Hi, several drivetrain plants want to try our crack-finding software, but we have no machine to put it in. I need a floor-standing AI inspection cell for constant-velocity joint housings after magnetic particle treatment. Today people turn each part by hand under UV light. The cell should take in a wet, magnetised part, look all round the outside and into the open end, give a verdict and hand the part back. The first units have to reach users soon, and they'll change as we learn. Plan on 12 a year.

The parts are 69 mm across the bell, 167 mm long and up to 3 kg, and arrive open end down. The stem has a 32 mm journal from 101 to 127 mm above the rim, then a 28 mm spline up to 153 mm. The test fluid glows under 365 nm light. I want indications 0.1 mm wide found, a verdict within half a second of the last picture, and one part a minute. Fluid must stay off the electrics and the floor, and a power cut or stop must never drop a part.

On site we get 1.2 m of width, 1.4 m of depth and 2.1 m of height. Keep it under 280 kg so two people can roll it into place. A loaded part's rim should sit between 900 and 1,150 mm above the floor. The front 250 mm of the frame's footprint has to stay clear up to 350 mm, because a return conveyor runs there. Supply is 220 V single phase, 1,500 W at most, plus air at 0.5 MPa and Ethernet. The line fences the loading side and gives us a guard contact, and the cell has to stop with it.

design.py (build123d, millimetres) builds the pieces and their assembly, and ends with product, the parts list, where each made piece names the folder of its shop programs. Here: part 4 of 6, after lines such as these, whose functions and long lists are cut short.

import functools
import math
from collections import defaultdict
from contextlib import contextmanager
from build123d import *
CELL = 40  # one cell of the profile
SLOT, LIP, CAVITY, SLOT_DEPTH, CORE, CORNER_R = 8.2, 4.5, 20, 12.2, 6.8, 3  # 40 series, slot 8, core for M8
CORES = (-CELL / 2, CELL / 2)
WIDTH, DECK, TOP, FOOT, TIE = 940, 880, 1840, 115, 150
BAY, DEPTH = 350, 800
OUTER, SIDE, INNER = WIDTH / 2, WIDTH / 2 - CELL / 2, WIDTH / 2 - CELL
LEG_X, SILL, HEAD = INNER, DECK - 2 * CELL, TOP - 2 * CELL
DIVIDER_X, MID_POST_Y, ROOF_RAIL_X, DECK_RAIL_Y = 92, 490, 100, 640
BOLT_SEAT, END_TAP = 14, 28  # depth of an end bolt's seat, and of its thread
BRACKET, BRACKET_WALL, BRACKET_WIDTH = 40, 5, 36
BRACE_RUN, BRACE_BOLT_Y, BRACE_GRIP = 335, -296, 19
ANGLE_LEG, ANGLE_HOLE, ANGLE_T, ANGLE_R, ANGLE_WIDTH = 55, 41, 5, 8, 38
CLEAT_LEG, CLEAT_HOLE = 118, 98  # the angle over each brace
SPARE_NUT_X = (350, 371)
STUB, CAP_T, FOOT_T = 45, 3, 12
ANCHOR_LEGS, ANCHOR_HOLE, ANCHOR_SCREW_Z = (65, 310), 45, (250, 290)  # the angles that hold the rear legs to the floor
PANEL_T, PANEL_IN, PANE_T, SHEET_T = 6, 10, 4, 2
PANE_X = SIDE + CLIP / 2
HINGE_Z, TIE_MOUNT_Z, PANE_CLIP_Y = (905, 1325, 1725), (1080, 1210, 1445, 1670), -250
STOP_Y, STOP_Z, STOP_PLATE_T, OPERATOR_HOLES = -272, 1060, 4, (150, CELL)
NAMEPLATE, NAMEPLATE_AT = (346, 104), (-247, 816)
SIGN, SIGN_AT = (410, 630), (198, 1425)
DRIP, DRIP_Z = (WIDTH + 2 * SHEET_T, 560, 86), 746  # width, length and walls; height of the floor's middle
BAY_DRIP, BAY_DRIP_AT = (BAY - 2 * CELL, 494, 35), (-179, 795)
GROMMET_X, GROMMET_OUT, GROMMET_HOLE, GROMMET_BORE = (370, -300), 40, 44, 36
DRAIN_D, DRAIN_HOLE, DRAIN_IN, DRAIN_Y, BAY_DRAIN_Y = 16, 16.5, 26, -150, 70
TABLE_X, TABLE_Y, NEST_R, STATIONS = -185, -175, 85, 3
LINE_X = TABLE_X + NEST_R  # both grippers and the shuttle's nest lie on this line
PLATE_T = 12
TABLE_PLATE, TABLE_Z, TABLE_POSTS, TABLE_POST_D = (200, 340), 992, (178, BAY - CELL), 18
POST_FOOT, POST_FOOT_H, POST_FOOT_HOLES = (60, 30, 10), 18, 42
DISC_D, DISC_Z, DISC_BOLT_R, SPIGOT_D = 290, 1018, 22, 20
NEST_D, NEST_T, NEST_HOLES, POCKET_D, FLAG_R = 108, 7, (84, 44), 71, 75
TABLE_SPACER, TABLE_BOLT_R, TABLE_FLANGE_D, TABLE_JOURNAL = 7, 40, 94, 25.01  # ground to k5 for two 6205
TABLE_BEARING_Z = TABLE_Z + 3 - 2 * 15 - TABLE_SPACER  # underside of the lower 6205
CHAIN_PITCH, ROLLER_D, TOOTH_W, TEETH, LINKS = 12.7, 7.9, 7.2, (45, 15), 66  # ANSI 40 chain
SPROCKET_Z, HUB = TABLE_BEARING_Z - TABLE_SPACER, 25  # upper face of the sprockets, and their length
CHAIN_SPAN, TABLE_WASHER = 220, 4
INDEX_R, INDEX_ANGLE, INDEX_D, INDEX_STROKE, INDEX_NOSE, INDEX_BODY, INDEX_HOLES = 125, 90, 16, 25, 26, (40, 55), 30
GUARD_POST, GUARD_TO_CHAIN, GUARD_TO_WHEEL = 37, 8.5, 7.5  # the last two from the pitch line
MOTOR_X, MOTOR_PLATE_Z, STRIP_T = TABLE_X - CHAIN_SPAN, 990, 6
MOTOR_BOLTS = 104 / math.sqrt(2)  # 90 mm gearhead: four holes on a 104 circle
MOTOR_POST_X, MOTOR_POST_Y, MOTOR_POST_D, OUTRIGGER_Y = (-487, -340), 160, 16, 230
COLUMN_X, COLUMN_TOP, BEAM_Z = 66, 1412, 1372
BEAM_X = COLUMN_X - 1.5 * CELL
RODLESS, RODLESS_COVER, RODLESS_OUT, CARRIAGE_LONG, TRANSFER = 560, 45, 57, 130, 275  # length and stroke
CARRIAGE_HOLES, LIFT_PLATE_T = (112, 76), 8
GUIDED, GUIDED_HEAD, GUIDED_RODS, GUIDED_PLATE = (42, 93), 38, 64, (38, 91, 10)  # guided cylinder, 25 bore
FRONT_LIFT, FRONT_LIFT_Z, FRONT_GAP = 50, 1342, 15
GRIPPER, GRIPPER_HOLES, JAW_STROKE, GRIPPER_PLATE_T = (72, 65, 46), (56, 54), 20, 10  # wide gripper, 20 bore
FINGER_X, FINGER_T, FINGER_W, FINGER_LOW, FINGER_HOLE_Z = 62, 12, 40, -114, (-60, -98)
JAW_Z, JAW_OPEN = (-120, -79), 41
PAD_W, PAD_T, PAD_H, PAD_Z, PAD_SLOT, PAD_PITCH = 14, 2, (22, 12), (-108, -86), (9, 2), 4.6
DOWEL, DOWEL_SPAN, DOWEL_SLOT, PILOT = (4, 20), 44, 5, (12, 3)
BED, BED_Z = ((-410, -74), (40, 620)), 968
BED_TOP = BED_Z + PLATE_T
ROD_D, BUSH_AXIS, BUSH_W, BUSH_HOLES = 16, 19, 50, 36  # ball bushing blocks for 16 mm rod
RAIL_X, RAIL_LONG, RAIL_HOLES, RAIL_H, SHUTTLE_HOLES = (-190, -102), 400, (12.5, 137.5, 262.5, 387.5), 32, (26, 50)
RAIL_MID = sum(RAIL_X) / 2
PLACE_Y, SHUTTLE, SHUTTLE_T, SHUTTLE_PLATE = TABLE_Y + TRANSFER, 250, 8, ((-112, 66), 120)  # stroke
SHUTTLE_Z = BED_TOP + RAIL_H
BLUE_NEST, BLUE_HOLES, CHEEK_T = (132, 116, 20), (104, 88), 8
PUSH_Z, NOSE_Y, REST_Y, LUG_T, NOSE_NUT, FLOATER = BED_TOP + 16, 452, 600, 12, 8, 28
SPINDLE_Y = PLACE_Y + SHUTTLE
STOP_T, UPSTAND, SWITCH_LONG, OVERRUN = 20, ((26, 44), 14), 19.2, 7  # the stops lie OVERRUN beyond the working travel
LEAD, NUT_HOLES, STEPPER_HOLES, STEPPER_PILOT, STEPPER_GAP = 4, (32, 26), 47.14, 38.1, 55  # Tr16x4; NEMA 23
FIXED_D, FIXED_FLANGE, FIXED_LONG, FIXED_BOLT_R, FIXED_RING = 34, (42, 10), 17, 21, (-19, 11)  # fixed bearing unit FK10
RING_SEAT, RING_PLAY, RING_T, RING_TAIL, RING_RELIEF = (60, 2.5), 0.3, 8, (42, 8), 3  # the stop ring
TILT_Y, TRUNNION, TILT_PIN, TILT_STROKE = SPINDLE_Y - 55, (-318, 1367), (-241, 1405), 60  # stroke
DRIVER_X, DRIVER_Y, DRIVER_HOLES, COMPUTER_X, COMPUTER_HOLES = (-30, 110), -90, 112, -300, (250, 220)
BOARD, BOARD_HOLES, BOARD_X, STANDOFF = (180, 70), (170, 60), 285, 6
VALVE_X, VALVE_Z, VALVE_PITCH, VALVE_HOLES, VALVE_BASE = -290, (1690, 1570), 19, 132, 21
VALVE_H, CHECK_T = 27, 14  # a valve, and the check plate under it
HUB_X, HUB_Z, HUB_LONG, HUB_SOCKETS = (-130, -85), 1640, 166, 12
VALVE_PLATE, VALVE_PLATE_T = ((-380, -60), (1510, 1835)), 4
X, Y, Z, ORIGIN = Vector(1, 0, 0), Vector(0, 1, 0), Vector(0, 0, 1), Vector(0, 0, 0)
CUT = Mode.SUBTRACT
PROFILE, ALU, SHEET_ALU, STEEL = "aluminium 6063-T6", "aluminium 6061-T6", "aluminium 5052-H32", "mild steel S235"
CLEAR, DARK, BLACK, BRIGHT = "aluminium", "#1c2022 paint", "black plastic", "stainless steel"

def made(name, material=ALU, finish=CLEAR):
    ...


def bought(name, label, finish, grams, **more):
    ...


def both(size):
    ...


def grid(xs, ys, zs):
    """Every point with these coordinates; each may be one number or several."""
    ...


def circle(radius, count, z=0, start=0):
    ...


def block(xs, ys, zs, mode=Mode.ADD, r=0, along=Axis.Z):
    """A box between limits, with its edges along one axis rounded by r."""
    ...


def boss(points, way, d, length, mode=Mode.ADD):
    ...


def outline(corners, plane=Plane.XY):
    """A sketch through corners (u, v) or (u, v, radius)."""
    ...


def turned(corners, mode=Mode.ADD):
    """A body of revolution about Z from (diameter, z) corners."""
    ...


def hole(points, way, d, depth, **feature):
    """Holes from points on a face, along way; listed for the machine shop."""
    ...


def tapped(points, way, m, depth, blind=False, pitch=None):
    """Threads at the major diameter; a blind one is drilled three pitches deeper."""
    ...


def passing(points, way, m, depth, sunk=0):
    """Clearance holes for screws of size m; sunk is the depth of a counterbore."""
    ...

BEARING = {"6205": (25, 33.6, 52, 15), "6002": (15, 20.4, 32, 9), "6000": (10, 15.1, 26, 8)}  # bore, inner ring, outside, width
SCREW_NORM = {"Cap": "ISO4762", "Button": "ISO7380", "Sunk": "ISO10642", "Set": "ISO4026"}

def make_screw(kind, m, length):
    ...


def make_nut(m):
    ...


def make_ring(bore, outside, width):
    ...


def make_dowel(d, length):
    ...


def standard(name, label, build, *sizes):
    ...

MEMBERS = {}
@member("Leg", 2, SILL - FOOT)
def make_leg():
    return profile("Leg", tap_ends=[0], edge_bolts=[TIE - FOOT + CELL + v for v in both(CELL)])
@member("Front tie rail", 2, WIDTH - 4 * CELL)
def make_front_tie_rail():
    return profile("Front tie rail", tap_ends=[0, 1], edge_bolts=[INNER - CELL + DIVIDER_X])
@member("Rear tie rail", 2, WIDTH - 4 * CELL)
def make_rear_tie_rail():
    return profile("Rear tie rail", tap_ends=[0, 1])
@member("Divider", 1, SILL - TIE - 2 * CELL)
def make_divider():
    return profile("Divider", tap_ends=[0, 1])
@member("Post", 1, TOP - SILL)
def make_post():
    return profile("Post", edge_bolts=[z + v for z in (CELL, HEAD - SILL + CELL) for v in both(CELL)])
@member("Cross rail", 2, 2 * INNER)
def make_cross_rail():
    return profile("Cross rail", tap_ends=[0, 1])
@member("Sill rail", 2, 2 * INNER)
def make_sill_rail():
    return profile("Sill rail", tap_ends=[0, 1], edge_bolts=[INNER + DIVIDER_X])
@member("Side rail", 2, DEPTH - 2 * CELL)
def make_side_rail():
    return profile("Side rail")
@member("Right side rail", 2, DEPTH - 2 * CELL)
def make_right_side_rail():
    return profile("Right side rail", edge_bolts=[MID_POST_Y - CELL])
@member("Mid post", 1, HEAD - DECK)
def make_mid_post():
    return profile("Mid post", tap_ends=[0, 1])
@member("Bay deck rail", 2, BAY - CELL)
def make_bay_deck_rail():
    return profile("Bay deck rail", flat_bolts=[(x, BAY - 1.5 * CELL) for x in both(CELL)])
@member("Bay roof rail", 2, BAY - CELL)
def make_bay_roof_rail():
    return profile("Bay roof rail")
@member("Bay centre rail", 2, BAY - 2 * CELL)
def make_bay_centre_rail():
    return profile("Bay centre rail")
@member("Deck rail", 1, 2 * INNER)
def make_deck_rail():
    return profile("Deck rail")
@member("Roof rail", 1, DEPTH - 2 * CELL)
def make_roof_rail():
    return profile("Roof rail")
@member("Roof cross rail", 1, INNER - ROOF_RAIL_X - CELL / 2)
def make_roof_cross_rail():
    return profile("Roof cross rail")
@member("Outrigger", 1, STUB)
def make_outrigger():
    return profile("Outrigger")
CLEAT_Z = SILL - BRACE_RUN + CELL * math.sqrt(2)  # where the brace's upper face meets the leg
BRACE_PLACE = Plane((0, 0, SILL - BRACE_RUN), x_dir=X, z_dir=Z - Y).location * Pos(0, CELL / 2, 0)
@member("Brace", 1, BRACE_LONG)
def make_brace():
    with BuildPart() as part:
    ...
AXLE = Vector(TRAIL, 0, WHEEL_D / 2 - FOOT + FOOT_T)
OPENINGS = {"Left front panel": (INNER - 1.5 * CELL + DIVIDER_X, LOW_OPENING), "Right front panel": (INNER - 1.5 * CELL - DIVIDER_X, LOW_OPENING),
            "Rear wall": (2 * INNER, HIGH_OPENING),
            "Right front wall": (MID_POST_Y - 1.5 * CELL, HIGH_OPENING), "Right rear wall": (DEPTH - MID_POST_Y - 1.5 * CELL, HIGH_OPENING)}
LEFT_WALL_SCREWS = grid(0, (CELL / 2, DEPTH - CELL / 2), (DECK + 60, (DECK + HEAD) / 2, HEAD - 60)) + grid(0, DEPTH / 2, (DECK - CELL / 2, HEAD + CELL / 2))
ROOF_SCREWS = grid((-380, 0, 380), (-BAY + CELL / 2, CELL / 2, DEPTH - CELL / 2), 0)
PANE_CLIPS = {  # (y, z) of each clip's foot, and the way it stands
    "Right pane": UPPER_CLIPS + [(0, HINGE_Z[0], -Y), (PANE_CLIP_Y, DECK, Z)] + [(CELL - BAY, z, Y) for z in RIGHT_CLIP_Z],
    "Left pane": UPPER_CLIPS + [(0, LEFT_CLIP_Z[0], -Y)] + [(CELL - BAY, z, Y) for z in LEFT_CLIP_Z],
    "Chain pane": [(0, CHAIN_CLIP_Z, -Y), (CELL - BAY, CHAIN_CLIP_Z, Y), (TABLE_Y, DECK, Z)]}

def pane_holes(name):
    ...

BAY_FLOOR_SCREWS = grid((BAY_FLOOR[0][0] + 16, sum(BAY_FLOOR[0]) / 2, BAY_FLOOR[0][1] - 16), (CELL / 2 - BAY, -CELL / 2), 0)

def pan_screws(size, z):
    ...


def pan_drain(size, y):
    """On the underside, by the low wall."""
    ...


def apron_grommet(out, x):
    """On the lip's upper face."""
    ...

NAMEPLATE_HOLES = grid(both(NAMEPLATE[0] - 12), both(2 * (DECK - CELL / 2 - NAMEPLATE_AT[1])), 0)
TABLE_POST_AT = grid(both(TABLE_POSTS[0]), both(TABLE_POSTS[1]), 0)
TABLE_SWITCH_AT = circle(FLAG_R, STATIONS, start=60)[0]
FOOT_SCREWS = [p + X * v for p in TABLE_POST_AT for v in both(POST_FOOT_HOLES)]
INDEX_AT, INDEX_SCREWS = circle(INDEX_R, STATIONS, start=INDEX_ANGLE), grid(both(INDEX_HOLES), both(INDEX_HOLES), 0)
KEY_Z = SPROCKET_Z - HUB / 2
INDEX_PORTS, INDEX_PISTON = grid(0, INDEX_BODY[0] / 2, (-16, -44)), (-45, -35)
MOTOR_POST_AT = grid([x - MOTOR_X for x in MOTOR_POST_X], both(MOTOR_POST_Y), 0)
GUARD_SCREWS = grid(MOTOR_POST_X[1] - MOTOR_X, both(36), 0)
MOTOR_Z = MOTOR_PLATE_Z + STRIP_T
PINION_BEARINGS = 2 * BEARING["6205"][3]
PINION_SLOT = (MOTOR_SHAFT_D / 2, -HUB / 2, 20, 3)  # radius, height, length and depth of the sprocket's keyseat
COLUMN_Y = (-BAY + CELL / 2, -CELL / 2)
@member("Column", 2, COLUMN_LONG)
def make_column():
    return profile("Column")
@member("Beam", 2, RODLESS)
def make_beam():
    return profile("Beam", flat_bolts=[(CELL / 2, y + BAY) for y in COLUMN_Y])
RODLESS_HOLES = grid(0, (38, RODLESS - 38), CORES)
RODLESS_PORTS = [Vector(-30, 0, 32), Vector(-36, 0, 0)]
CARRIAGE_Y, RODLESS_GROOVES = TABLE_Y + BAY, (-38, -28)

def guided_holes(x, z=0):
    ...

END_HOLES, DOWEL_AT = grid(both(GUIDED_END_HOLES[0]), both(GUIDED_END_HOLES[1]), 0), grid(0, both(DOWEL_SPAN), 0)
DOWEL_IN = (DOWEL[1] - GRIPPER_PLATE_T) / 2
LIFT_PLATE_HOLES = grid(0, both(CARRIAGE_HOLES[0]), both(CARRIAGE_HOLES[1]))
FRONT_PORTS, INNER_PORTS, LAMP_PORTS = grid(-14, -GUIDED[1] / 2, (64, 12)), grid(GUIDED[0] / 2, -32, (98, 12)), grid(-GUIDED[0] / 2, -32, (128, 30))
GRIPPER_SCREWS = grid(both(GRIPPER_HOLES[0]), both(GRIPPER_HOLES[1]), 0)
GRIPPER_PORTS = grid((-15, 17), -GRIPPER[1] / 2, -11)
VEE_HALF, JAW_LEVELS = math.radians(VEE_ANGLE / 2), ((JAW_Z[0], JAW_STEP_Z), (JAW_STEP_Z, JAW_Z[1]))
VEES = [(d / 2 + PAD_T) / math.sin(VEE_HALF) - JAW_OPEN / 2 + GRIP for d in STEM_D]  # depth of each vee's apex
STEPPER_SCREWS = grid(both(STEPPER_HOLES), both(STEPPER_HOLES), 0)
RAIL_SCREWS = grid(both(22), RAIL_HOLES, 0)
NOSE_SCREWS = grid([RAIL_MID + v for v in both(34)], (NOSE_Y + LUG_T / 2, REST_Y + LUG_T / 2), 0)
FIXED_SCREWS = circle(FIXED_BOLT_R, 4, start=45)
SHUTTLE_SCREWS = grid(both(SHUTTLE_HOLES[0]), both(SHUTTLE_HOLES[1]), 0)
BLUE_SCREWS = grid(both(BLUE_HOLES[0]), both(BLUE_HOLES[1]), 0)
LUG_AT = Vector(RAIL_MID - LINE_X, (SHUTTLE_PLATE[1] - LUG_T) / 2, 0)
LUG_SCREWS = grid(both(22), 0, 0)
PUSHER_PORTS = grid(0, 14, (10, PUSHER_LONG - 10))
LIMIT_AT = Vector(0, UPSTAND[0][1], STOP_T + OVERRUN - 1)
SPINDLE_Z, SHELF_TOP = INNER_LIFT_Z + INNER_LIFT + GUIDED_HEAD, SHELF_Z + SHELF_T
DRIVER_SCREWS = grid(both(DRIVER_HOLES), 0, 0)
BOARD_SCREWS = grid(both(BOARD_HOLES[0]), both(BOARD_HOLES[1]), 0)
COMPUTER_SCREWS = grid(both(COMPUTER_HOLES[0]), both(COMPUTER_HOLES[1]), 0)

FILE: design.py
@bought("Stepper driver", "stepper driver 24 V 4.2 A", DARK, 280)
def make_stepper_driver():
    with BuildPart() as part:
        block(both(DRIVER_HOLES + 10), both(74), (0, 3), r=2)
        block(both(DRIVER_HOLES - 12), both(74), (3, 34), r=1)
        block(both(80), (-47, -37), (8, 20))  # plug-in terminals
        passing(DRIVER_SCREWS, Z, 4, 3)
    return part.part


@bought("Computer", "industrial computer 220 V 550 W, 32 GB, 8 GB graphics card, two PoE ports", "#2b2d30 paint", 7500)
def make_computer():
    with BuildPart() as part:
        block(both(COMPUTER_HOLES[0] + 16), both(COMPUTER_HOLES[1] + 60), (0, 3), r=3)
        block(both(COMPUTER_HOLES[0] - 20), both(COMPUTER_HOLES[1] + 60), (3, 190), r=4, along=Axis.Y)
        for k in range(9):
            block((20 * k - 84, 20 * k - 76), both(COMPUTER_HOLES[1] + 20), (184, 190), CUT)
        passing(COMPUTER_SCREWS, Z, 4, 3)
    return part.part


@made("Valve board", "FR4", "green plastic")
def make_valve_board():
    with BuildPart() as part:
        block(both(BOARD[0]), both(BOARD[1]), (0, 1.6))
        hole(BOARD_SCREWS, Z, 3.2, 1.6)
    return part.part


@bought("Board spacer", "spacer sleeve 6 x 3.2 x 6, nylon", "white plastic", 1, material="PA6")
def make_board_spacer():
    return make_ring(3.2, 6, STANDOFF)


VALVE_PLATE_SCREWS = grid((VALVE_PLATE[0][0] + 20, VALVE_PLATE[0][1] - 20), 0, [HEAD + CELL + v for v in CORES])
VALVE_SCREWS, HUB_SCREWS = grid(both(VALVE_HOLES), 0, 0), grid(0, 0, both(HUB_LONG - 16))


@made("Valve plate", STEEL, DARK)
def make_valve_plate():
    with BuildPart() as part:
        block(VALVE_PLATE[0], (-VALVE_PLATE_T, 0), VALVE_PLATE[1], r=5, along=Axis.Y)
        passing(VALVE_PLATE_SCREWS, -Y, 5, VALVE_PLATE_T)
        tapped([p + Vector(VALVE_X, 0, z) for z in VALVE_Z for p in VALVE_SCREWS] + [p + Vector(x, 0, HUB_Z) for x in HUB_X for p in HUB_SCREWS], -Y, 4, VALVE_PLATE_T)
    return part.part


SLIDE_STATION, JAW_STATION = 5, 3
# For each station: the valve's coils (none: a blank), and whether a pilot check plate lies under it.
VALVES = ([(0, False), (1, False), (1, True), (2, True), (1, True), (2, False)],  # blank, index pin, lamp lift, front jaws, front lift, transfer
          [(0, False), (2, True), (0, False), (2, True), (1, True), (2, False)])  # blank, tilt, blank, inner jaws, inner lift, shuttle
JAW_INLET = Vector(VALVE_PITCH * (JAW_STATION - 2.5) - 12, -VALVE_BASE - CHECK_T / 2, -36)


def valve_port(row, station, z):
    return Vector(VALVE_PITCH * (station - 2.5), -VALVE_BASE - CHECK_T * VALVES[row][station][1] - VALVE_H - 10, z)


def valve_row(row):
    """Its back is y = 0; the working ports look toward -y. The jaws' plate is shut off from the manifold's supply, and has an inlet of its own."""
    with BuildPart() as part:
        block(both(VALVE_HOLES + 14), (-VALVE_BASE, 0), both(44), r=2, along=Axis.Y)
        for k, (coils, checked) in enumerate(VALVES[row]):
            x, seat_y = VALVE_PITCH * (k - 2.5), -VALVE_BASE - CHECK_T * checked
            if checked:
                block((x - 9, x + 9), (seat_y, -VALVE_BASE), (-30, 34), r=1, along=Axis.Y)
                boss((x, seat_y + CHECK_T / 2, 34), Z, 6, 5)  # bleed button
            if not coils:
                block((x - 9, x + 9), (seat_y - 4, seat_y), both(40), r=1, along=Axis.Y)
                continue
            block((x - 9, x + 9), (seat_y - VALVE_H, seat_y), both(56), r=1, along=Axis.Y)
            for s in (1, -1)[:coils]:
                block((x - 8, x + 8), (seat_y - 25, seat_y - 3), (28 * s, 58 * s), r=2)
            boss([valve_port(row, k, z) for z in both(18)], Y, 11, 10)
        boss(JAW_INLET, X, 10, 18)
        boss(JAW_INLET + X * 12, Z, 8, 6)
        passing([p - Y * VALVE_BASE for p in VALVE_SCREWS], Y, 4, VALVE_BASE)
    return part.part


JAW_VALVE = "for the jaws a 5/2 bistable on a plate with separate supply and pilot check"


@bought("Valve row", f"silenced manifold with solenoid valves 24 V 2.5 W: a 5/3 pressure-centre, three 5/2 spring-return (two on pilot check plates), and {JAW_VALVE}", "#3e4143 paint", 1200)
def make_valve_row():
    return valve_row(0)


@bought("Booth valve row", f"silenced manifold with solenoid valves 24 V 2.5 W: two 5/3 exhaust-centre (one on a double pilot check plate), a 5/2 spring-return on a pilot check plate, and {JAW_VALVE}",
        "#3e4143 paint", 1200)
def make_booth_valve_row():
    return valve_row(1)


def hub_port(k):
    return Vector(14 * (k % 2) - 7, -22, 20 * (k // 2) - 50)


@bought("Sensor hub", "fieldbus input box 24 V, 12 keyed M8 sockets, bus in and out", BLACK, 180, material="PBT-GF30")
def make_sensor_hub():
    with BuildPart() as part:
        block(both(32), (-16, 0), both(HUB_LONG), r=4, along=Axis.Y)
        boss([hub_port(k) for k in range(HUB_SOCKETS)], Y, 9, 6)
        passing([p - Y * 16 for p in HUB_SCREWS], Y, 4, 16)
    return part.part


def ring_lug(d, bore, thick):
    with BuildPart() as part:
        boss(ORIGIN, Z, d, thick)
        block((-d, 0), both(4), (0, thick))
        boss((1 - d, 0, 2.3), -X, 4.5, 9)
        boss(ORIGIN, Z, bore, thick, CUT)
    return part.part


@bought("Earth lug", "earth ring lug M4 for 2.5 mm2", "brass", 1)
def make_earth_lug():
    return ring_lug(9, 4.3, 0.8)


@bought("Frame lug", "earth ring lug M8 for 2.5 mm2, toothed to bite through anodising", "brass", 2)
def make_frame_lug():
    return ring_lug(16, 8.4, 1)


@bought("Lock washer", "serrated lock washer DIN 6798 A 4.3", "zinc steel", 0.2)
def make_lock_washer():
    return make_ring(4.3, 8, 1)


LUG_HOLES, JAW_OUTLETS = grid(both(90), 0, 0), grid(8, -97, (16, 34))


@bought("Air unit", "filter-regulator G1/4, 0.1 to 0.6 MPa, with gauge, inlet plug, branch with non-return valve, then 24 V soft-start and dump valve, and pressure switch", "#d8d9d6 paint", 900)
def make_air_unit():
    """Its bracket is z = 0, and y points up."""
    with BuildPart() as part:
        block(both(106), (-50, 12), (0, 3), r=3)
        block((-45, 45), (-85, -40), (3, 48), r=4)
        boss((-22, -85, 26), -Y, 38, 75)
        boss((-22, -40, 26), Y, 30, 34)
        boss((-22, -62, 48), Z, 40, 14)
        block((12, 38), (-40, -12), (14, 40), r=2)  # coil of the soft-start and dump valve
        block((8, 38), (-78, -48), (48, 66), r=2)  # pressure switch
        boss((-45, -62, 26), -X, 12, 28)  # plug for the shop's air hose
        boss(JAW_OUTLETS, Y, 11, 12)  # the branch for the jaws, ahead of the dump valve
        passing(LUG_HOLES, Z, 5, 3)
    return part.part


STOP_UNIT = "box with emergency stop button, two normally closed contacts 24 V, and a green and red verdict lamp"
OPERATOR_UNIT = "control station 24 V with emergency stop button, two normally closed contacts, lit start button and lit reset button"
STOP_HOLES, STOP_PLATE_HOLES = grid(both(130), 0, 0), grid(both(100), COLUMN_Y[0] - STOP_Y, 0)
OPERATOR_SCREWS, BOX_H = grid(both(OPERATOR_HOLES[0]), both(OPERATOR_HOLES[1]), 0), 42


@made("Stop plate", STEEL, "zinc steel")
def make_stop_plate():
    """Holds the stop box behind the front column, facing the loading place, 270 from the nest; x runs up."""
    with BuildPart() as part:
        block(both(150), (COLUMN_Y[0] - STOP_Y - 14, 34), (-STOP_PLATE_T, 0), r=5)
        passing(STOP_PLATE_HOLES, -Z, 5, STOP_PLATE_T)
        tapped(STOP_HOLES, -Z, 5, STOP_PLATE_T)
    return part.part


@bought("Stop box", STOP_UNIT, "#e3c322 plastic", 190, material="PC")
def make_stop_box():
    with BuildPart() as part:
        block(both(146), both(24), (0, 3), r=3)
        block(both(106), both(66), (0, BOX_H), r=6)
        passing(STOP_HOLES, Z, 5, 3)
    return part.part


def mushroom():
    with BuildPart() as part:
        turned([(0, 0), (26, 0), (26, 12), (40, 12), (40, 18), (30, 23), (0, 24)])
    return part.part


def round_button(high):
    with BuildPart() as part:
        turned([(0, 0), (29, 0), (29, 8), (23, 8), (23, high - 2), (19, high), (0, high)])
    return part.part


@bought("Stop button", STOP_UNIT, "#c0281e plastic", 20, material="PC")
def make_stop_button():
    return mushroom()


@bought("Verdict lamp", STOP_UNIT, "white plastic", 15, material="PC")
def make_verdict_lamp():
    return round_button(18)


@bought("Operator box", OPERATOR_UNIT, "#c9cacd plastic", 220, material="PC")
def make_operator_box():
    """On the bay's left side, outside the guarded space and with a view into it."""
    with BuildPart() as part:
        block(both(OPERATOR_HOLES[0] + 16), both(60), (0, 3), r=3)
        block(both(OPERATOR_HOLES[0] - 16), both(66), (0, BOX_H), r=6)
        passing(OPERATOR_SCREWS, Z, 5, 3)
    return part.part


@bought("Operator stop", OPERATOR_UNIT, "#c0281e plastic", 20, material="PC")
def make_operator_stop():
    return mushroom()


@bought("Start button", OPERATOR_UNIT, "#2f8f4a plastic", 15, material="PC")
def make_start_button():
    return round_button(11)


@bought("Reset button", OPERATOR_UNIT, "#27548f plastic", 15, material="PC")
def make_reset_button():
    return round_button(11)


@bought("Line socket", "keyed modular socket in housing: 12 contacts 24 V, Ethernet and HDMI", "#77797a paint", 260)
def make_line_socket():
    """For the line's guard, its pass and reject signals and its network, and for the operator's screen."""
    with BuildPart() as part:
        block(both(106), both(24), (0, 3), r=3)
        block(both(74), both(40), (0, BOX_H), r=5)
        block(both(62), both(28), (BOX_H - 12, BOX_H), CUT, r=2)
        passing(LUG_HOLES, Z, 5, 3)
    return part.part


@bought("Mains inlet", "mains inlet 230 V 16 A with earth, in housing with cord grip", "#77797a plastic", 90, material="PA6 V0")
def make_mains_inlet():
    with BuildPart() as part:
        block(both(106), both(20), (0, 3), r=3)
        extrude(outline([(-26, 0), (26, 0), (26, 12, 3), (-10, 22, 6), (-26, 16, 3)], Plane.XZ), 15, both=True)
        passing(LUG_HOLES, Z, 5, 3)
    return part.part


# ======================================================================== assembly: where each copy goes, in the order of building

PLACES, BODIES, JOINS, ORDER, SLOTS = defaultdict(list), defaultdict(list, frame=[]), [], [], []
BENCH = {"steps": ORDER, "body": "frame"}


def facing(at, way, x=None):
    """The place whose z points along way."""
    return Plane(Vector(at), x_dir=x, z_dir=way).location


def copy_at(name, place, body=None):
    PLACES[name].append(place if isinstance(place, Location) else Pos(place))
    copy = f"{name}-{len(PLACES[name])}"
    BODIES[body or BENCH["body"]].append(copy)
    return copy


def step(copies, way=Z, travel=100):
    """way: where the copies come from, or a list of moves from their place outward."""
    move = {"path": [list(v) for v in way]} if isinstance(way, list) else {"from": list(way), "travel": travel}
    BENCH["steps"].append({"put": copies, **(move if BENCH["steps"] else {})})
    return copies


def put(name, places, way=Z, travel=100):
    return step([copy_at(name, p) for p in (places if isinstance(places, list) else [places])], way, travel)


def unit(parts, way=Z, travel=100):
    """The parts of one bought unit go in together: (name, place, body) each."""
    return step([copy_at(*part) for part in parts], way, travel)


def join(first, second, how):
    JOINS.extend([a, b, how] for a in first for b in second)


@contextmanager
def on(body):
    before, BENCH["body"] = BENCH["body"], body
    yield
    BENCH["body"] = before


@contextmanager
def aside(name, way=Z, travel=100):
    """What is put inside is built on the bench, and then goes in as one."""
    before, BENCH["steps"] = BENCH["steps"], []
    yield
    steps, BENCH["steps"] = BENCH["steps"], before
    first = not before
    before.append({"group": name, "steps": steps})
    step(["@" + name], way, travel)
    if first:
        before[-1] = {"put": ["@" + name]}


def moved(points, at):
    return [(at * Pos(p)).position if isinstance(at, Location) else p + Vector(at) for p in points]


def screws(m, length, points, way, kind="Cap", clear=40, singly=False, then=()):
    """Screws whose heads bear at these points, and look along way; then: the moves that lead out of a corner."""
    name = standard(f"{kind} screw M{m}x{length}", f"{SCREW_NORM[kind]} M{m}x{length}", make_screw, kind, m, length)
    places = [facing(p, way) for p in (points if isinstance(points, list) else [points])]
    path = [way * (length + clear), *then] if then else way
    return [copy for some in (places if singly else [places]) for copy in put(name, some, path, length + clear)]


def nuts(m, points, way):
    return put(standard(f"Nut M{m}", f"ISO4032 M{m}", make_nut, m), [facing(p, way) for p in points], way, 20)


def rail(name, start, along, wide=None, way=Z, travel=100):
    """A profile, built aside so that its slot nuts can slide in from the end."""
    place = start if isinstance(start, Location) else facing(start, along, wide or (Y if along.X else X))
    with aside(f"{name.lower()} {len(PLACES[name]) + 1}", way, travel):
        copy = put(name, place)
        SLOTS.append((place.inverse(), *MEMBERS[name], along, BENCH["steps"]))
    return copy


def slot_nut(m, at, way):
    """A nut in the slot of whichever profile has its face at this point."""
    for into, cells, length, along, steps in SLOTS:
        p = (into * Pos(at - way * LIP)).position
        if abs(p.X) < cells * CELL / 2 and abs(p.Y) < CELL / 2 and 0 < p.Z < length:
            if len(steps) == 1:
                steps.append({"put": [], "from": list(along), "travel": length + 20})
            return steps[1]["put"].append(copy_at(f"Slot nut M{m}", facing(at, way, along.cross(way)), "frame"))
    raise ValueError(f"no slot at {at}")


def slot_screws(m, grip, points, way, kind="Cap", **how):
    """Screws through grip into slot nuts; the points lie on the profiles' faces."""
    length = next(v for v in (10, 12, 16, 20, 25, 30, 35, 40, 45, 50, 55, 60, 65, 70) if v >= grip + 7.5)
    for p in points:
        slot_nut(m, p, way)
    screws(m, length, [p + way * grip for p in points], way, kind, **how)


def bracket(corner, first, second, second_in_slot=True, way=None):
    """A corner bracket whose legs run from the corner along first and second."""
    corner = Vector(corner)
    put("Corner bracket", facing(corner, second, first), way or (first + second).normalized(), 60)
    slot_screws(8, BRACKET_WALL, [corner + first * CELL / 2], second)
    if second_in_slot:
        slot_screws(8, BRACKET_WALL, [corner + second * CELL / 2], first)


def end_bolts(points, way, through):
    """Bolts through a profile whose outer face holds the points, into the core of the next."""
    screws(8, through + 10, [p - way * BOLT_SEAT for p in points], way)


def cap(name, member_copy, at, way, x=None):
    join(put(name, facing(at, way, x), way, 20), member_copy, "press")


def panel(name, place):
    """A panel gets its gasket on the bench, and slides down into the slots."""
    with aside(name.lower(), Z, OPENINGS[name][1] + 120):
        copy = put(name, place)
        BENCH["steps"].append({"put": [copy_at(f"{name} gasket", place)], "in_place": "wound"})  # pushed on, edge by edge
    return copy


SIDES, POSTS = ((-1, -X), (1, X)), []


def legs(y):
    for s, out in SIDES:
        rail("Leg", (s * LEG_X, y, FOOT), Z, out, out)
        end_bolts(grid(s * OUTER, y, [TIE + CELL + v for v in CORES]), out, 2 * CELL)
        bracket((s * (INNER - CELL), y, TIE), -Z, -out)


def build_base():
    front, rear, floor = CELL / 2, DEPTH - CELL / 2, TIE + 2 * CELL
    rail("Front tie rail", (CELL - INNER, front, TIE + CELL), X, -Z)
    rail("Divider", (DIVIDER_X, front, floor), Z)
    end_bolts([Vector(DIVIDER_X, front, TIE)], -Z, 2 * CELL)
    panel("Left front panel", facing((CELL - INNER, front, floor), -Y, X))
    panel("Right front panel", facing((INNER - CELL, front, floor), Y, -X))
    legs(front)
    for s, out in SIDES:
        rail("Side rail", (s * SIDE, CELL, TIE + CELL), Y, Z, Y)
        bracket((s * SIDE, CELL, TIE), -Z, Y)
    with aside("rear legs", Y):
        rail("Rear tie rail", (CELL - INNER, rear, TIE + CELL), X, -Z)
        legs(rear)
    for s, out in SIDES:
        bracket((s * SIDE, DEPTH - CELL, TIE), -Z, -Y)
        for y in (front, rear):
            foot = Vector(s * LEG_X, y, FOOT - FOOT_T)
            put("Foot plate", foot, -Z, 30)
            screws(8, 25, moved(grid(CORES, 0, 8.5), foot), -Z)
            swivel = Pos(foot) * Rot(Z=25 if y == front else -90)
            unit([("Caster fork", swivel), ("Caster wheel", swivel * facing(AXLE, Y))], -Z, 30)


def portal(y, lower, wall=None):
    """Two posts with a rail between them at the deck and at the roof."""
    rail(lower, (-INNER, y, SILL + CELL), X, Z)
    for s, out in SIDES:
        post = rail("Post", (s * SIDE, y, SILL), Z, out, out)
        end_bolts(grid(s * OUTER, y, [SILL + CELL + v for v in CORES]), out, CELL)
        POSTS.append((post, (s * SIDE, y, TOP)))
    if wall:
        return panel(wall, facing((-INNER, y, DECK), -Y, X)), head_rail(y)
    head_rail(y)


def head_rail(y):
    rail("Cross rail", (-INNER, y, HEAD + CELL), X, Z)
    for s, out in SIDES:
        end_bolts(grid(s * OUTER, y, [HEAD + CELL + v for v in CORES]), out, CELL)


def build_booth():
    with aside("booth front"):
        portal(CELL / 2, "Sill rail")
    end_bolts([Vector(DIVIDER_X, CELL / 2, DECK)], Z, 2 * CELL)
    with aside("booth rear"):
        wall, _ = portal(DEPTH - CELL / 2, "Cross rail", "Rear wall")
        join(put("Sign", facing((SIGN_AT[0], DEPTH - CELL / 2 - PANEL_T / 2, SIGN_AT[1]), -Y, X), -Y), wall, "glue")
    for s, out in SIDES:
        rail("Side rail" if s < 0 else "Right side rail", (s * SIDE, CELL, SILL + CELL), Y, -Z, out)
        for y, inward in ((CELL, Y), (DEPTH - CELL, -Y)):
            if y > CELL:  # the panels fill these corners at the front
                bracket((s * (INNER - CELL), y + CELL / 2, SILL), -Z, -out)
            bracket((s * SIDE, y, SILL), -Z, inward)
            bracket((s * INNER, y, SILL + CELL / 2), -out, inward)
    rail("Mid post", (SIDE, MID_POST_Y, DECK), Z)
    end_bolts([Vector(SIDE, MID_POST_Y, SILL)], -Z, 2 * CELL)
    for wall, y in (("Right front wall", CELL), ("Right rear wall", MID_POST_Y + CELL / 2)):
        panel(wall, facing((SIDE, y, DECK), X, Y))
    for s, out in SIDES:
        rail("Side rail" if s < 0 else "Right side rail", (s * SIDE, CELL, HEAD + CELL), Y, Z)
        for y, inward in ((CELL, Y), (DEPTH - CELL, -Y)):
            bracket((s * INNER, y, HEAD + CELL / 2), -out, inward)
    end_bolts([Vector(SIDE, MID_POST_Y, TOP)], Z, 2 * CELL)
    rail("Deck rail", (-INNER, DECK_RAIL_Y, DECK - CELL / 2), X, way=-Z)
    for s, out in SIDES:
        bracket((s * INNER, DECK_RAIL_Y + CELL / 2, DECK - CELL / 2), -out, Y)

def pane_clips(name, out):
    for y, z, way in PANE_CLIPS[name]:
        put("Panel clip", facing(out * SIDE + Vector(0, y, z), way, out), out)
        slot_screws(5, 10, [out * SIDE + Vector(0, y, z)], way)


def pane(name, out):
    put(name, out * (PANE_X + PANE_T / 2) - X * PANE_T / 2, [out * 9, -Y * 400])
    screws(5, 10, moved(pane_holes(name), out * (PANE_X + PANE_T)), out, "Button")


DRIP_PLACE, BAY_DRIP_PLACE = Pos(0, DEPTH / 2, DRIP_Z), Pos(BAY_DRIP_AT[0], -BAY / 2, BAY_DRIP_AT[1]) * Rot(Z=90)
APRONS = [(name, DRIP_PLACE * Pos(0, out * DRIP[1] / 2, 0), apron_grommet(out, x)) for name, out, x in zip(("Front apron", "Rear apron"), (-1, 1), GROMMET_X)]


def welded_pan(name, place, ends, drain):
    """The ends are TIG-welded tight, all round the outside."""
    copy = put(name, place)
    for end, at in ends:
        join(put(end, at, (at.position - place.position).normalized(), 30), copy, "weld")
    put("Drain", place * drain * Pos(0, 0, SHEET_T), (place * drain).z_axis.direction, 30)
    put("Drain cock", place * drain, -(place * drain).z_axis.direction, 30)


def build_bay_tray():
    with aside("bay tray", -Z, 60):
        welded_pan("Bay tray", BAY_DRIP_PLACE, [("Bay tray end", BAY_DRIP_PLACE * Pos(0, y, 0)) for y in both(BAY_DRIP[1] + SHEET_T)], pan_drain(BAY_DRIP, BAY_DRAIN_Y))
    for way in (Y, -Y):
        slot_screws(5, SHEET_T, moved(moved(pan_screws(BAY_DRIP, BAY_DRIP_AT[1]), BAY_DRIP_PLACE), way * BAY_DRIP[0] / 2), -way, "Button")


def build_drip_tray():
    with aside("drip tray", [-Z * 100, X * 1000]):
        welded_pan("Drip tray", DRIP_PLACE, [entry[:2] for entry in APRONS], pan_drain(DRIP, DRAIN_Y))
        for name, at, eye in APRONS:
            join(put("Grommet", at * eye, (at * eye).z_axis.direction, 20), [f"{name}-1"], "snap")
    for _, out in SIDES:
        slot_screws(5, SHEET_T, moved(pan_screws(DRIP, DRIP_Z), DRIP_PLACE.position + out * OUTER), out, "Button")


def build_bay():
    front = -BAY + CELL
    rail("Cross rail", (-INNER, -CELL / 2, SILL + CELL), X, Z, -Y)
    for s, out in SIDES:
        rail("Bay deck rail", (s * SIDE, front, SILL + CELL), Y, Z * s, out)
        end_bolts(grid(s * OUTER, -CELL / 2, [SILL + CELL + v for v in CORES]), out, CELL)
        bracket((s * SIDE, 0, SILL), -Z, -Y)
        bracket((s * INNER, -CELL, DECK - CELL / 2), -out, -Y)
        rail("Bay roof rail", (s * SIDE, front, HEAD + CELL), Y, Z, -Y)
        bracket((s * INNER, 0, HEAD + CELL / 2), -out, -Y)
    rail("Bay centre rail", (DIVIDER_X, front, SILL + CELL), Y, Z, -Y)
    bracket((DIVIDER_X + CELL / 2, -CELL, SILL + CELL / 2), X, -Y)
    with aside("bay front", -Y):
        portal(-BAY + CELL / 2, "Cross rail")
    for p in grid(SPARE_NUT_X, -BAY, [SILL + CELL + v for v in CORES]):  # spare nuts in the front slots
        slot_nut(8, p, -Y)
    bracket((DIVIDER_X + CELL / 2, front, SILL + CELL / 2), X, Y)
    for s, out in SIDES:
        bracket((s * INNER, front, DECK - CELL / 2), -out, Y)
        bracket((s * INNER, front, HEAD + CELL / 2), -out, Y)
    rise, under = (Z - Y).normalized(), (-Y - Z).normalized()
    for x in (-SIDE, DIVIDER_X, SIDE):
        corner, crotch = Vector(x, 0, SILL - BRACE_RUN), Vector(x, 0, CLEAT_Z)
        with aside(f"brace and cleat {len(PLACES['Brace']) + 1}", under):
            rail("Brace", Pos(x, 0, 0) * BRACE_PLACE, rise)
            put("Brace cleat", crotch, -under, 40)
            slot_screws(8, ANGLE_T, [crotch + rise * CLEAT_HOLE], -under, clear=10, then=[X * 60])
        slot_screws(8, ANGLE_T, [crotch + Z * CLEAT_HOLE], -Y, clear=10, then=[X * 60])
        slot_screws(8, BRACE_GRIP, [Vector(x, BRACE_BOLT_Y, SILL)], -Z)
        put("Brace angle", corner, -Y, 40)
        slot_screws(8, ANGLE_T, [corner - Z * ANGLE_HOLE], -Y)
        slot_screws(8, ANGLE_T, [corner + rise * ANGLE_HOLE], under)
    for y in (TABLE_Y + v for v in both(OUTRIGGER_Y)):
        stub = rail("Outrigger", (-OUTER, y, DECK - CELL / 2), -X, way=-X)
        bracket((-OUTER, y, DECK - CELL), -Z, -X)
        cap("End cap", stub, (-OUTER - STUB, y, DECK - CELL / 2), -X)
    pane_clips("Chain pane", -X)


def close_up():
    for post, top in POSTS:
        cap("End cap", post, top, Z)
    put("Tie mount", [facing(p, -X, Y) for p in grid(INNER, CELL / 2, TIE_MOUNT_Z)], -X, 30)
    slot_screws(5, 4, grid(INNER, CELL / 2, TIE_MOUNT_Z), -X, "Button", singly=True)
    overhead = grid(ROOF_RAIL_X - CELL / 2, (230, 420, 610), HEAD + CELL / 2) + grid(INNER, (200, 560), TOP - CELL / 2)
    put("Tie mount", [facing(p, -X, Z) for p in overhead], -X, 30)
    slot_screws(5, 4, overhead, -X, "Button")
    put("Roof", (0, 0, TOP))
    slot_screws(5, SHEET_T, moved(ROOF_SCREWS, Z * TOP), Z, "Button")
    plate = facing((NAMEPLATE_AT[0], -BAY, NAMEPLATE_AT[1]), -Y, X)
    put("Nameplate", plate, -Y)
    slot_screws(5, SHEET_T, moved([p for p in NAMEPLATE_HOLES if p.Y > 0], plate), -Y, "Button")
    put("Bay floor", Z * (SILL - SHEET_T), -Z, 40)
    slot_screws(5, SHEET_T, moved(BAY_FLOOR_SCREWS, Z * SILL), -Z, "Button")
    pane("Chain pane", -X)
    for name, out in (("Left pane", -X), ("Right pane", X)):
        pane_clips(name, out)
        pane(name, out)
    put("Left wall", -X * (OUTER + PANEL_T), -X)
    slot_screws(5, PANEL_T, moved(LEFT_WALL_SCREWS, -X * OUTER), -X, "Button")
    for _, out in SIDES:
        put("Floor angle", facing(out * OUTER + Y * (DEPTH - CELL / 2), Z, out), out, 60)
        slot_screws(8, ANGLE_T, [out * OUTER + Vector(0, DEPTH - CELL / 2, z) for z in ANCHOR_SCREW_Z], out)


PORTS, REEDS = {}, {}  # where each actuator's two tubes and two switch leads end: (body, point, way out)


def throttles(name, at, points, way, turns, body):
    """Screws a throttle into each port; turns: the way each elbow points. All in the actuator's coordinates."""
    PORTS[name] = []
    for p, turn in zip(points, turns):
        place = at * facing(p, way, Vector(turn).normalized())
        stem, elbow = unit([("Throttle", place, body), ("Throttle elbow", place, body)], place.z_axis.direction, 25)
        join([stem], [elbow], "press")  # it is captive, and swivels on two O-rings
        PORTS[name].append((body, (place * Pos(20, 0, 8)).position, place.x_axis.direction))


def reed_switches(name, cylinder, places, way, body):
    """way: out of the groove, or the moves that lead out of it."""
    REEDS[name] = [(body, p.position, way) for p in places]
    join(step([copy_at("Reed switch", p, body) for p in places], way, 25), cylinder[:1], "clamp")


def bearing(size, at, outer_body, inner_body, way, travel=40):
    bore, ring, outside, width = BEARING[size]
    outer = standard(f"Outer ring {size}", f"BEARING {size}", make_ring, ring + 0.6, outside, width)
    inner = standard(f"Inner ring {size}", f"BEARING {size}", make_ring, bore, ring, width)
    return unit([(outer, at, outer_body), (inner, at, inner_body)], way, travel)


def build_table_drive():
    motor = Vector(MOTOR_X, TABLE_Y, 0)
    with aside("table drive", [Z * 40, X * 300, -Y * 450]):
        put("Motor plate", motor + Z * MOTOR_PLATE_Z)
        unit([("Table motor", motor + Z * MOTOR_Z), ("Fan cowl", motor + Z * (MOTOR_Z + 172)), ("Table motor shaft", Pos(motor + Z * MOTOR_Z) * Rot(Z=180), "table motor shaft")])
        bolts = moved(grid(both(MOTOR_BOLTS), both(MOTOR_BOLTS), 0), motor)
        with aside("pinion", -Z):
            put("Pinion housing", motor + Z * MOTOR_PLATE_Z)
            rings = [bearing("6205", motor + Z * (MOTOR_PLATE_Z - z), "frame", "table motor shaft", Z, 60)[1] for z in (PINION_BEARINGS, PINION_BEARINGS / 2)]
            with on("table motor shaft"):
                hub = Pos(motor + Z * SPROCKET_Z) * Rot(Z=180)
                join(put("Pinion shaft", hub, Z, 120), rings, "press")
                put("Pinion spacer", hub, -Z)
                radius, z, _, depth = PINION_SLOT
                put("Pinion key", hub * Pos(radius - depth, 0, z), -X)
                put("Small sprocket", hub, -Z)
                screws(6, 10, motor + Vector(-19.5, 0, SPROCKET_Z - 17), -X, "Set")
        screws(6, 35, moved(bolts, Z * (MOTOR_Z + 10)), Z, clear=5, singly=True)
        nuts(6, moved(bolts, Z * (MOTOR_PLATE_Z - 8)), -Z)
        put("Guard post", moved(GUARD_SCREWS, motor + Z * (MOTOR_PLATE_Z - GUARD_POST)), -Z)
        put("Nip guard", motor + Z * (MOTOR_PLATE_Z - GUARD_POST), -Z)
        screws(5, 55, moved(GUARD_SCREWS, motor + Z * MOTOR_Z), Z)
        put("Motor post", moved(MOTOR_POST_AT, motor + Z * (DECK + STRIP_T)), -Z)
        screws(6, 20, moved(MOTOR_POST_AT, motor + Z * MOTOR_Z), Z)
        for name, x in zip(("Outer strip", "Inner strip"), MOTOR_POST_X):
            put(name, (x, TABLE_Y, DECK), -Z)
        screws(6, 20, moved(MOTOR_POST_AT, motor + Z * DECK), -Z)
    for x, span in zip(MOTOR_POST_X, (OUTRIGGER_Y, BAY - CELL)):
        slot_screws(8, STRIP_T, grid(x, [TABLE_Y + v for v in both(span)], DECK), Z, singly=True)


INDEX_PLACE = Pos(INDEX_AT[0] + Vector(TABLE_X, TABLE_Y, TABLE_Z))


def build_turntable():
    axis = Vector(TABLE_X, TABLE_Y, 0)
    put("Rail cap", [Pos(TABLE_X, CELL / 2 - BAY, DECK), Pos(TABLE_X, -CELL / 2, DECK) * Rot(Z=180)], [Z * 150, -Y * 500])  # in over the nip guard
    with aside("turntable", Z, 250):
        put("Table plate", axis + Z * TABLE_Z)
        with aside("table bearings", -Z):
            put("Table housing", axis + Z * TABLE_Z)
            lower = bearing("6205", axis + Z * TABLE_BEARING_Z, "frame", "table", Z, 60)
            put("Table ring", axis + Z * (TABLE_BEARING_Z + 15))
            with on("table"):
                put("Table spacer", axis + Z * (TABLE_BEARING_Z + 15))
            upper = bearing("6205", axis + Z * (TABLE_BEARING_Z + 15 + TABLE_SPACER), "frame", "table", Z)
        screws(6, 20, moved(circle(TABLE_BOLT_R, 4, TABLE_Z - 8, 45), axis), -Z)
        put("Proximity switch", facing(axis + TABLE_SWITCH_AT + Z * TABLE_Z, -Z), -Z)
        with on("table"):
            join(put("Table spindle", axis + Z * DISC_Z, Z, 130), [lower[1], upper[1]], "press")
            put("Table spacer", axis + Z * SPROCKET_Z, -Z)
            put("Key", axis + Vector(8.5, 0, KEY_Z), X, 130)
            put("Large sprocket", axis + Z * SPROCKET_Z, -Z)
            put("Table washer", axis + Z * (SPROCKET_Z - HUB - TABLE_WASHER), -Z)
            put("Table locknut", facing(axis + Z * (SPROCKET_Z - HUB - TABLE_WASHER), -Z), -Z)
        with aside("index cylinder", -Z):
            parts = unit([("Index cylinder", INDEX_PLACE), ("Index pin", INDEX_PLACE, "index pin")])
            reed_switches("index", parts, [INDEX_PLACE * Pos(INDEX_BODY[0] / 2 - 2, 0, sum(INDEX_PISTON) / 2 + z) for z in (0, INDEX_STROKE)], X, "frame")
            throttles("index", INDEX_PLACE, INDEX_PORTS, Y, [(-1, 0, 0)] * 2, "frame")
        screws(5, 20, moved(INDEX_SCREWS, INDEX_PLACE * Pos(0, 0, PLATE_T)), Z)
        for p in moved(TABLE_POST_AT, axis + Z * SHEET_T):  # the feet stand on the rail caps
            with aside(f"table post {len(PLACES['Table post']) + 1}", -Z):
                put("Post foot", p + Z * DECK)
                put("Table post", p + Z * (DECK + POST_FOOT_H))
                screws(6, 25, p + Z * (DECK + 7), -Z)
        screws(6, 20, moved(TABLE_POST_AT, axis + Z * (TABLE_Z + PLATE_T - 6.5)), Z)
        with on("table"):
            with aside("disc"):
                join(put("Disc", axis + Z * DISC_Z), put("Index bush", moved(INDEX_AT, axis + Z * DISC_Z), -Z, 30), "press")
                screws(6, 10, moved(circle(FLAG_R, STATIONS, DISC_Z, 60), axis), -Z)
                stations = [Pos(axis + Z * (DISC_Z + PLATE_T)) * Rot(Z=360 * k / STATIONS) * Pos(NEST_R, 0, 0) for k in range(STATIONS)]
                nests = put("Nest", stations)
                screws(5, 16, [p for at in stations for p in moved(grid(both(NEST_HOLES[0]), both(NEST_HOLES[1]), NEST_T), at)], Z)
            screws(6, 16, moved(circle(DISC_BOLT_R, 4, DISC_Z + PLATE_T - 6.5, 45), axis), Z)
    slot_screws(5, SHEET_T + POST_FOOT[2], moved(FOOT_SCREWS, axis + Z * DECK), Z, clear=170)
    BENCH["steps"].append({"put": [copy_at("Chain", axis + Z * (SPROCKET_Z - TOOTH_W / 2))], "in_place": "opened"})
    return nests


def gripper(name, top, body):
    """Plate, gripper and fingers under the slide of a lift; top is the middle of the gripper's upper face."""
    with on(body):
        plate = put("Gripper plate", top, -Z)
        dowel = standard("Dowel 4x20", "ISO2338 4x20", make_dowel, *DOWEL)
        join(put(dowel, moved(DOWEL_AT, top - Z * DOWEL_IN), -Z, 30), plate, "press")
        screws(5, 12, moved(END_HOLES, top + Z * 5.5), -Z)
        sides = [(f"{name} right jaw", Pos(top)), (f"{name} left jaw", Pos(top) * Rot(Z=180))]
        with aside(f"{name} gripper", -Z):
            parts = unit([("Gripper body", top)] + [("Gripper slide", at, jaw) for jaw, at in sides])
            for jaw, at in sides:
                with on(jaw):
                    out = at.x_axis.direction
                    put("Finger", at * Pos(FINGER_X, 0, 0), out)
                    screws(5, 20, moved(grid(FINGER_X + FINGER_T, both(20), FINGER_HOLE_Z[0]), at), out)
                    with aside(f"{jaw} with pads", -Z):
                        vee = put("Jaw", at * Pos(FINGER_X, 0, 0))
                        for pad, depth, z in zip(("Jaw pad", "Spline pad"), VEES, PAD_Z):
                            for s in (1, -1):
                                flank, inward = Vector(math.cos(VEE_HALF), -s * math.sin(VEE_HALF), 0), Vector(-math.sin(VEE_HALF), -s * math.cos(VEE_HALF), 0)
                                mouth = Vector(JAW_OPEN / 2, s * depth * math.tan(VEE_HALF), z)
                                join(put(pad, at * facing(mouth + flank * (1 + PAD_W / 2), inward, flank), -out, 40), vee, "glue")
                    screws(5, 25, moved(grid(FINGER_X + FINGER_T, both(20), FINGER_HOLE_Z[1]), at), out)
            reed_switches(f"{name} jaws", parts, [facing(top + Vector(x, 2 - GRIPPER[1] / 2, -39), X, Y) for x in (-5, 14)], -Y, body)
            throttles(f"{name} jaws", Pos(top), GRIPPER_PORTS, -Y, [(1, 0, -0.6), (1, 0, 0)], body)
        screws(5, 12, moved(GRIPPER_SCREWS, top + Z * (GRIPPER_PLATE_T - 5.5)), Z)


def lift(name, at, stroke, fixed, moving):
    parts = unit([(name, at, fixed), (name + " slide", at, moving)])
    reed_switches(name.lower(), parts, [at * Pos(2 - GUIDED[0] / 2, y, z) for y, z in ((-6, 20), (6, stroke + 20))], -at.x_axis.direction, fixed)


def build_transfer():
    for y in COLUMN_Y:
        column = rail("Column", (COLUMN_X, y, DECK), Z, X)
        for s, out in SIDES:
            bracket((COLUMN_X + s * CELL, y, DECK), Z, out)
        cap("Wide end cap", column, (COLUMN_X, y, COLUMN_TOP), Z, X)
    beam = rail("Beam", (BEAM_X, -BAY, BEAM_Z), Y, -Z, -X)
    for y in COLUMN_Y:
        slot_screws(8, CELL - BOLT_SEAT, [Vector(COLUMN_X - CELL, y, BEAM_Z - CELL / 2)], -X)
        bracket((COLUMN_X - CELL, y, BEAM_Z - CELL), -Z, -X)
    cap("Wide end cap", beam, (BEAM_X, -BAY, BEAM_Z), -Y, Z)
    back, lift_at = Vector(BEAM_X - CELL / 2, -BAY, BEAM_Z), Vector(LINE_X, TABLE_Y, FRONT_LIFT_Z)
    face = back + Vector(-RODLESS_OUT - LIFT_PLATE_T, CARRIAGE_Y, 0)
    with aside("transfer", [-X * 10, -Y * 650]):
        parts = unit([("Rodless cylinder", back), ("Rodless carriage", back + Y * CARRIAGE_Y, "transfer carriage")])
        reed_switches("transfer", parts, [facing(back + Vector(x, CARRIAGE_Y + y, 28), Y, X) for x, y in zip(RODLESS_GROOVES, (0, TRANSFER))], [-Y * 100, Z * 20], "frame")
        throttles("transfer", Pos(back), RODLESS_PORTS, -Y, [(1, 0, 0.65), (1, 0, 0.9)], "frame")
        with on("transfer carriage"):
            put("Lift plate", face, -X)
            screws(5, 16, moved(LIFT_PLATE_HOLES, face), -X, "Sunk")
            with aside("front lift", -X):
                lift("Front lift", Pos(lift_at), FRONT_LIFT, "transfer carriage", "front slide")
                gripper("front", lift_at - Z * (FRONT_GAP + GUIDED_PLATE[2] + GRIPPER_PLATE_T), "front slide")
                throttles("front lift", Pos(lift_at), FRONT_PORTS, -Y, [(-1, 0, 0.7)] * 2, "transfer carriage")
            screws(5, 45, moved(guided_holes(4 - GUIDED[0] / 2), lift_at), -X)
    slot_screws(5, 55, moved(RODLESS_HOLES, back), -X, singly=True)


def screw_drive(name, foot, screw, nut, nut_at, carriage):
    """Fixed bearing, lead screw, coupling and stepper on a plate whose upper face holds foot."""
    turning, face = f"{name} screw", foot - Z * (PLATE_T + STEPPER_GAP)
    unit([("Fixed bearing", foot), ("Fixed bearing ring", foot, turning)])
    screws(4, 20, moved(FIXED_SCREWS, foot + Z * FIXED_FLANGE[1]), Z)
    shaft_copy = unit([(screw, foot, turning), (nut, nut_at, carriage)])[:1]
    with on(turning):
        put("Screw locknut", facing(foot + Z * FIXED_RING[0], -Z), -Z)
        clamp = put("Slide coupling", face + Z * 9, -Z)
    put("Stepper mount", face, -Z)
    motor = unit([("Stepper", face), ("Stepper shaft", face, turning)], -Z)
    join(clamp, shaft_copy + motor[1:], "clamp")
    screws(5, 70, moved(STEPPER_SCREWS, face - Z * 5), -Z)
    return shaft_copy


STOP_SET = ROD_D / 2 - 0.01 + 10


def limit_stop(x, y, z, upper, travel):
    """A stop block with its limit switch, slid down its rod; the bushing block's end reaches z in the working travel."""
    at = Pos(x, y, z) * Rot(Y=180 if upper else 0) * Pos(0, 0, -OVERRUN - STOP_T)
    with aside(f"limit stop {len(PLACES['Dark stop block']) + 1}", Z, travel):
        put("Dark stop block", at)
        put("Proximity switch", at * facing(LIMIT_AT, Y), Y)
    screws(8, 10, moved([Vector(0, -STOP_SET, STOP_T / 2)], at), -Y, "Set", 15)


def build_shuttle():
    start, nest = Vector(0, BED[1][0], BED_TOP), Vector(LINE_X, PLACE_Y, SHUTTLE_Z)
    for x in RAIL_X:
        unit([("Shuttle rail", start + X * x), ("Shuttle block", (x, PLACE_Y, BED_TOP), "shuttle")])
        screws(4, 12, moved(RAIL_SCREWS, start + Vector(x, 0, 4)), Z)
    nose = Vector(RAIL_MID, NOSE_Y, BED_TOP)
    barrel = facing((RAIL_MID, NOSE_Y + LUG_T, PUSH_Z), Y, -X)
    put("Barrel rest", (RAIL_MID, REST_Y, BED_TOP))
    with aside("shuttle drive"):
        put("Nose bracket", nose)
        parts = unit([("Shuttle cylinder", barrel), ("Shuttle rod", barrel, "shuttle")], Y, 340)
        put("Nose nut", facing((RAIL_MID, NOSE_Y, PUSH_Z), -Y), -Y, 300)
        with on("shuttle"):
            put("Floating joint", facing((RAIL_MID, PLACE_Y + SHUTTLE_PLATE[1] / 2, PUSH_Z), Y), -Y)
            put("Shuttle lug", nest + LUG_AT, -Y)
        reed_switches("shuttle", parts, [barrel * Pos(0, 16.2, z) for z in (31, SHUTTLE + 21)], Z, "bed")
        throttles("shuttle", barrel, PUSHER_PORTS, Y, [(-1, 0, 0)] * 2, "bed")
    screws(5, 20, moved(NOSE_SCREWS, Z * BED_Z), -Z)
    with on("shuttle"):
        put("Shuttle plate", nest)
        top = nest + Z * SHUTTLE_T
        screws(5, 16, [p for x in RAIL_X for p in moved(SHUTTLE_SCREWS, top + X * (x - LINE_X))] + moved(LUG_SCREWS, top + LUG_AT), Z, "Sunk")
        put("Shuttle nest", top)
        put("Nest cheek", [Pos(top + Z * BLUE_NEST[2]) * Rot(Z=a) for a in (0, 180)])
        screws(5, 35, moved(BLUE_SCREWS, top + Z * (BLUE_NEST[2] + CHEEK_T)), Z)


TILT_PLACE = facing((TRUNNION[0], TILT_Y, TRUNNION[1]), Vector(TILT_PIN[0] - TRUNNION[0], 0, TILT_PIN[1] - TRUNNION[1]).normalized(),
                    Vector(TILT_PIN[1] - TRUNNION[1], 0, TRUNNION[0] - TILT_PIN[0]).normalized())


RING_AT = Vector(LINE_X, SPINDLE_Y, SHELF_TOP - RING_SEAT[1])
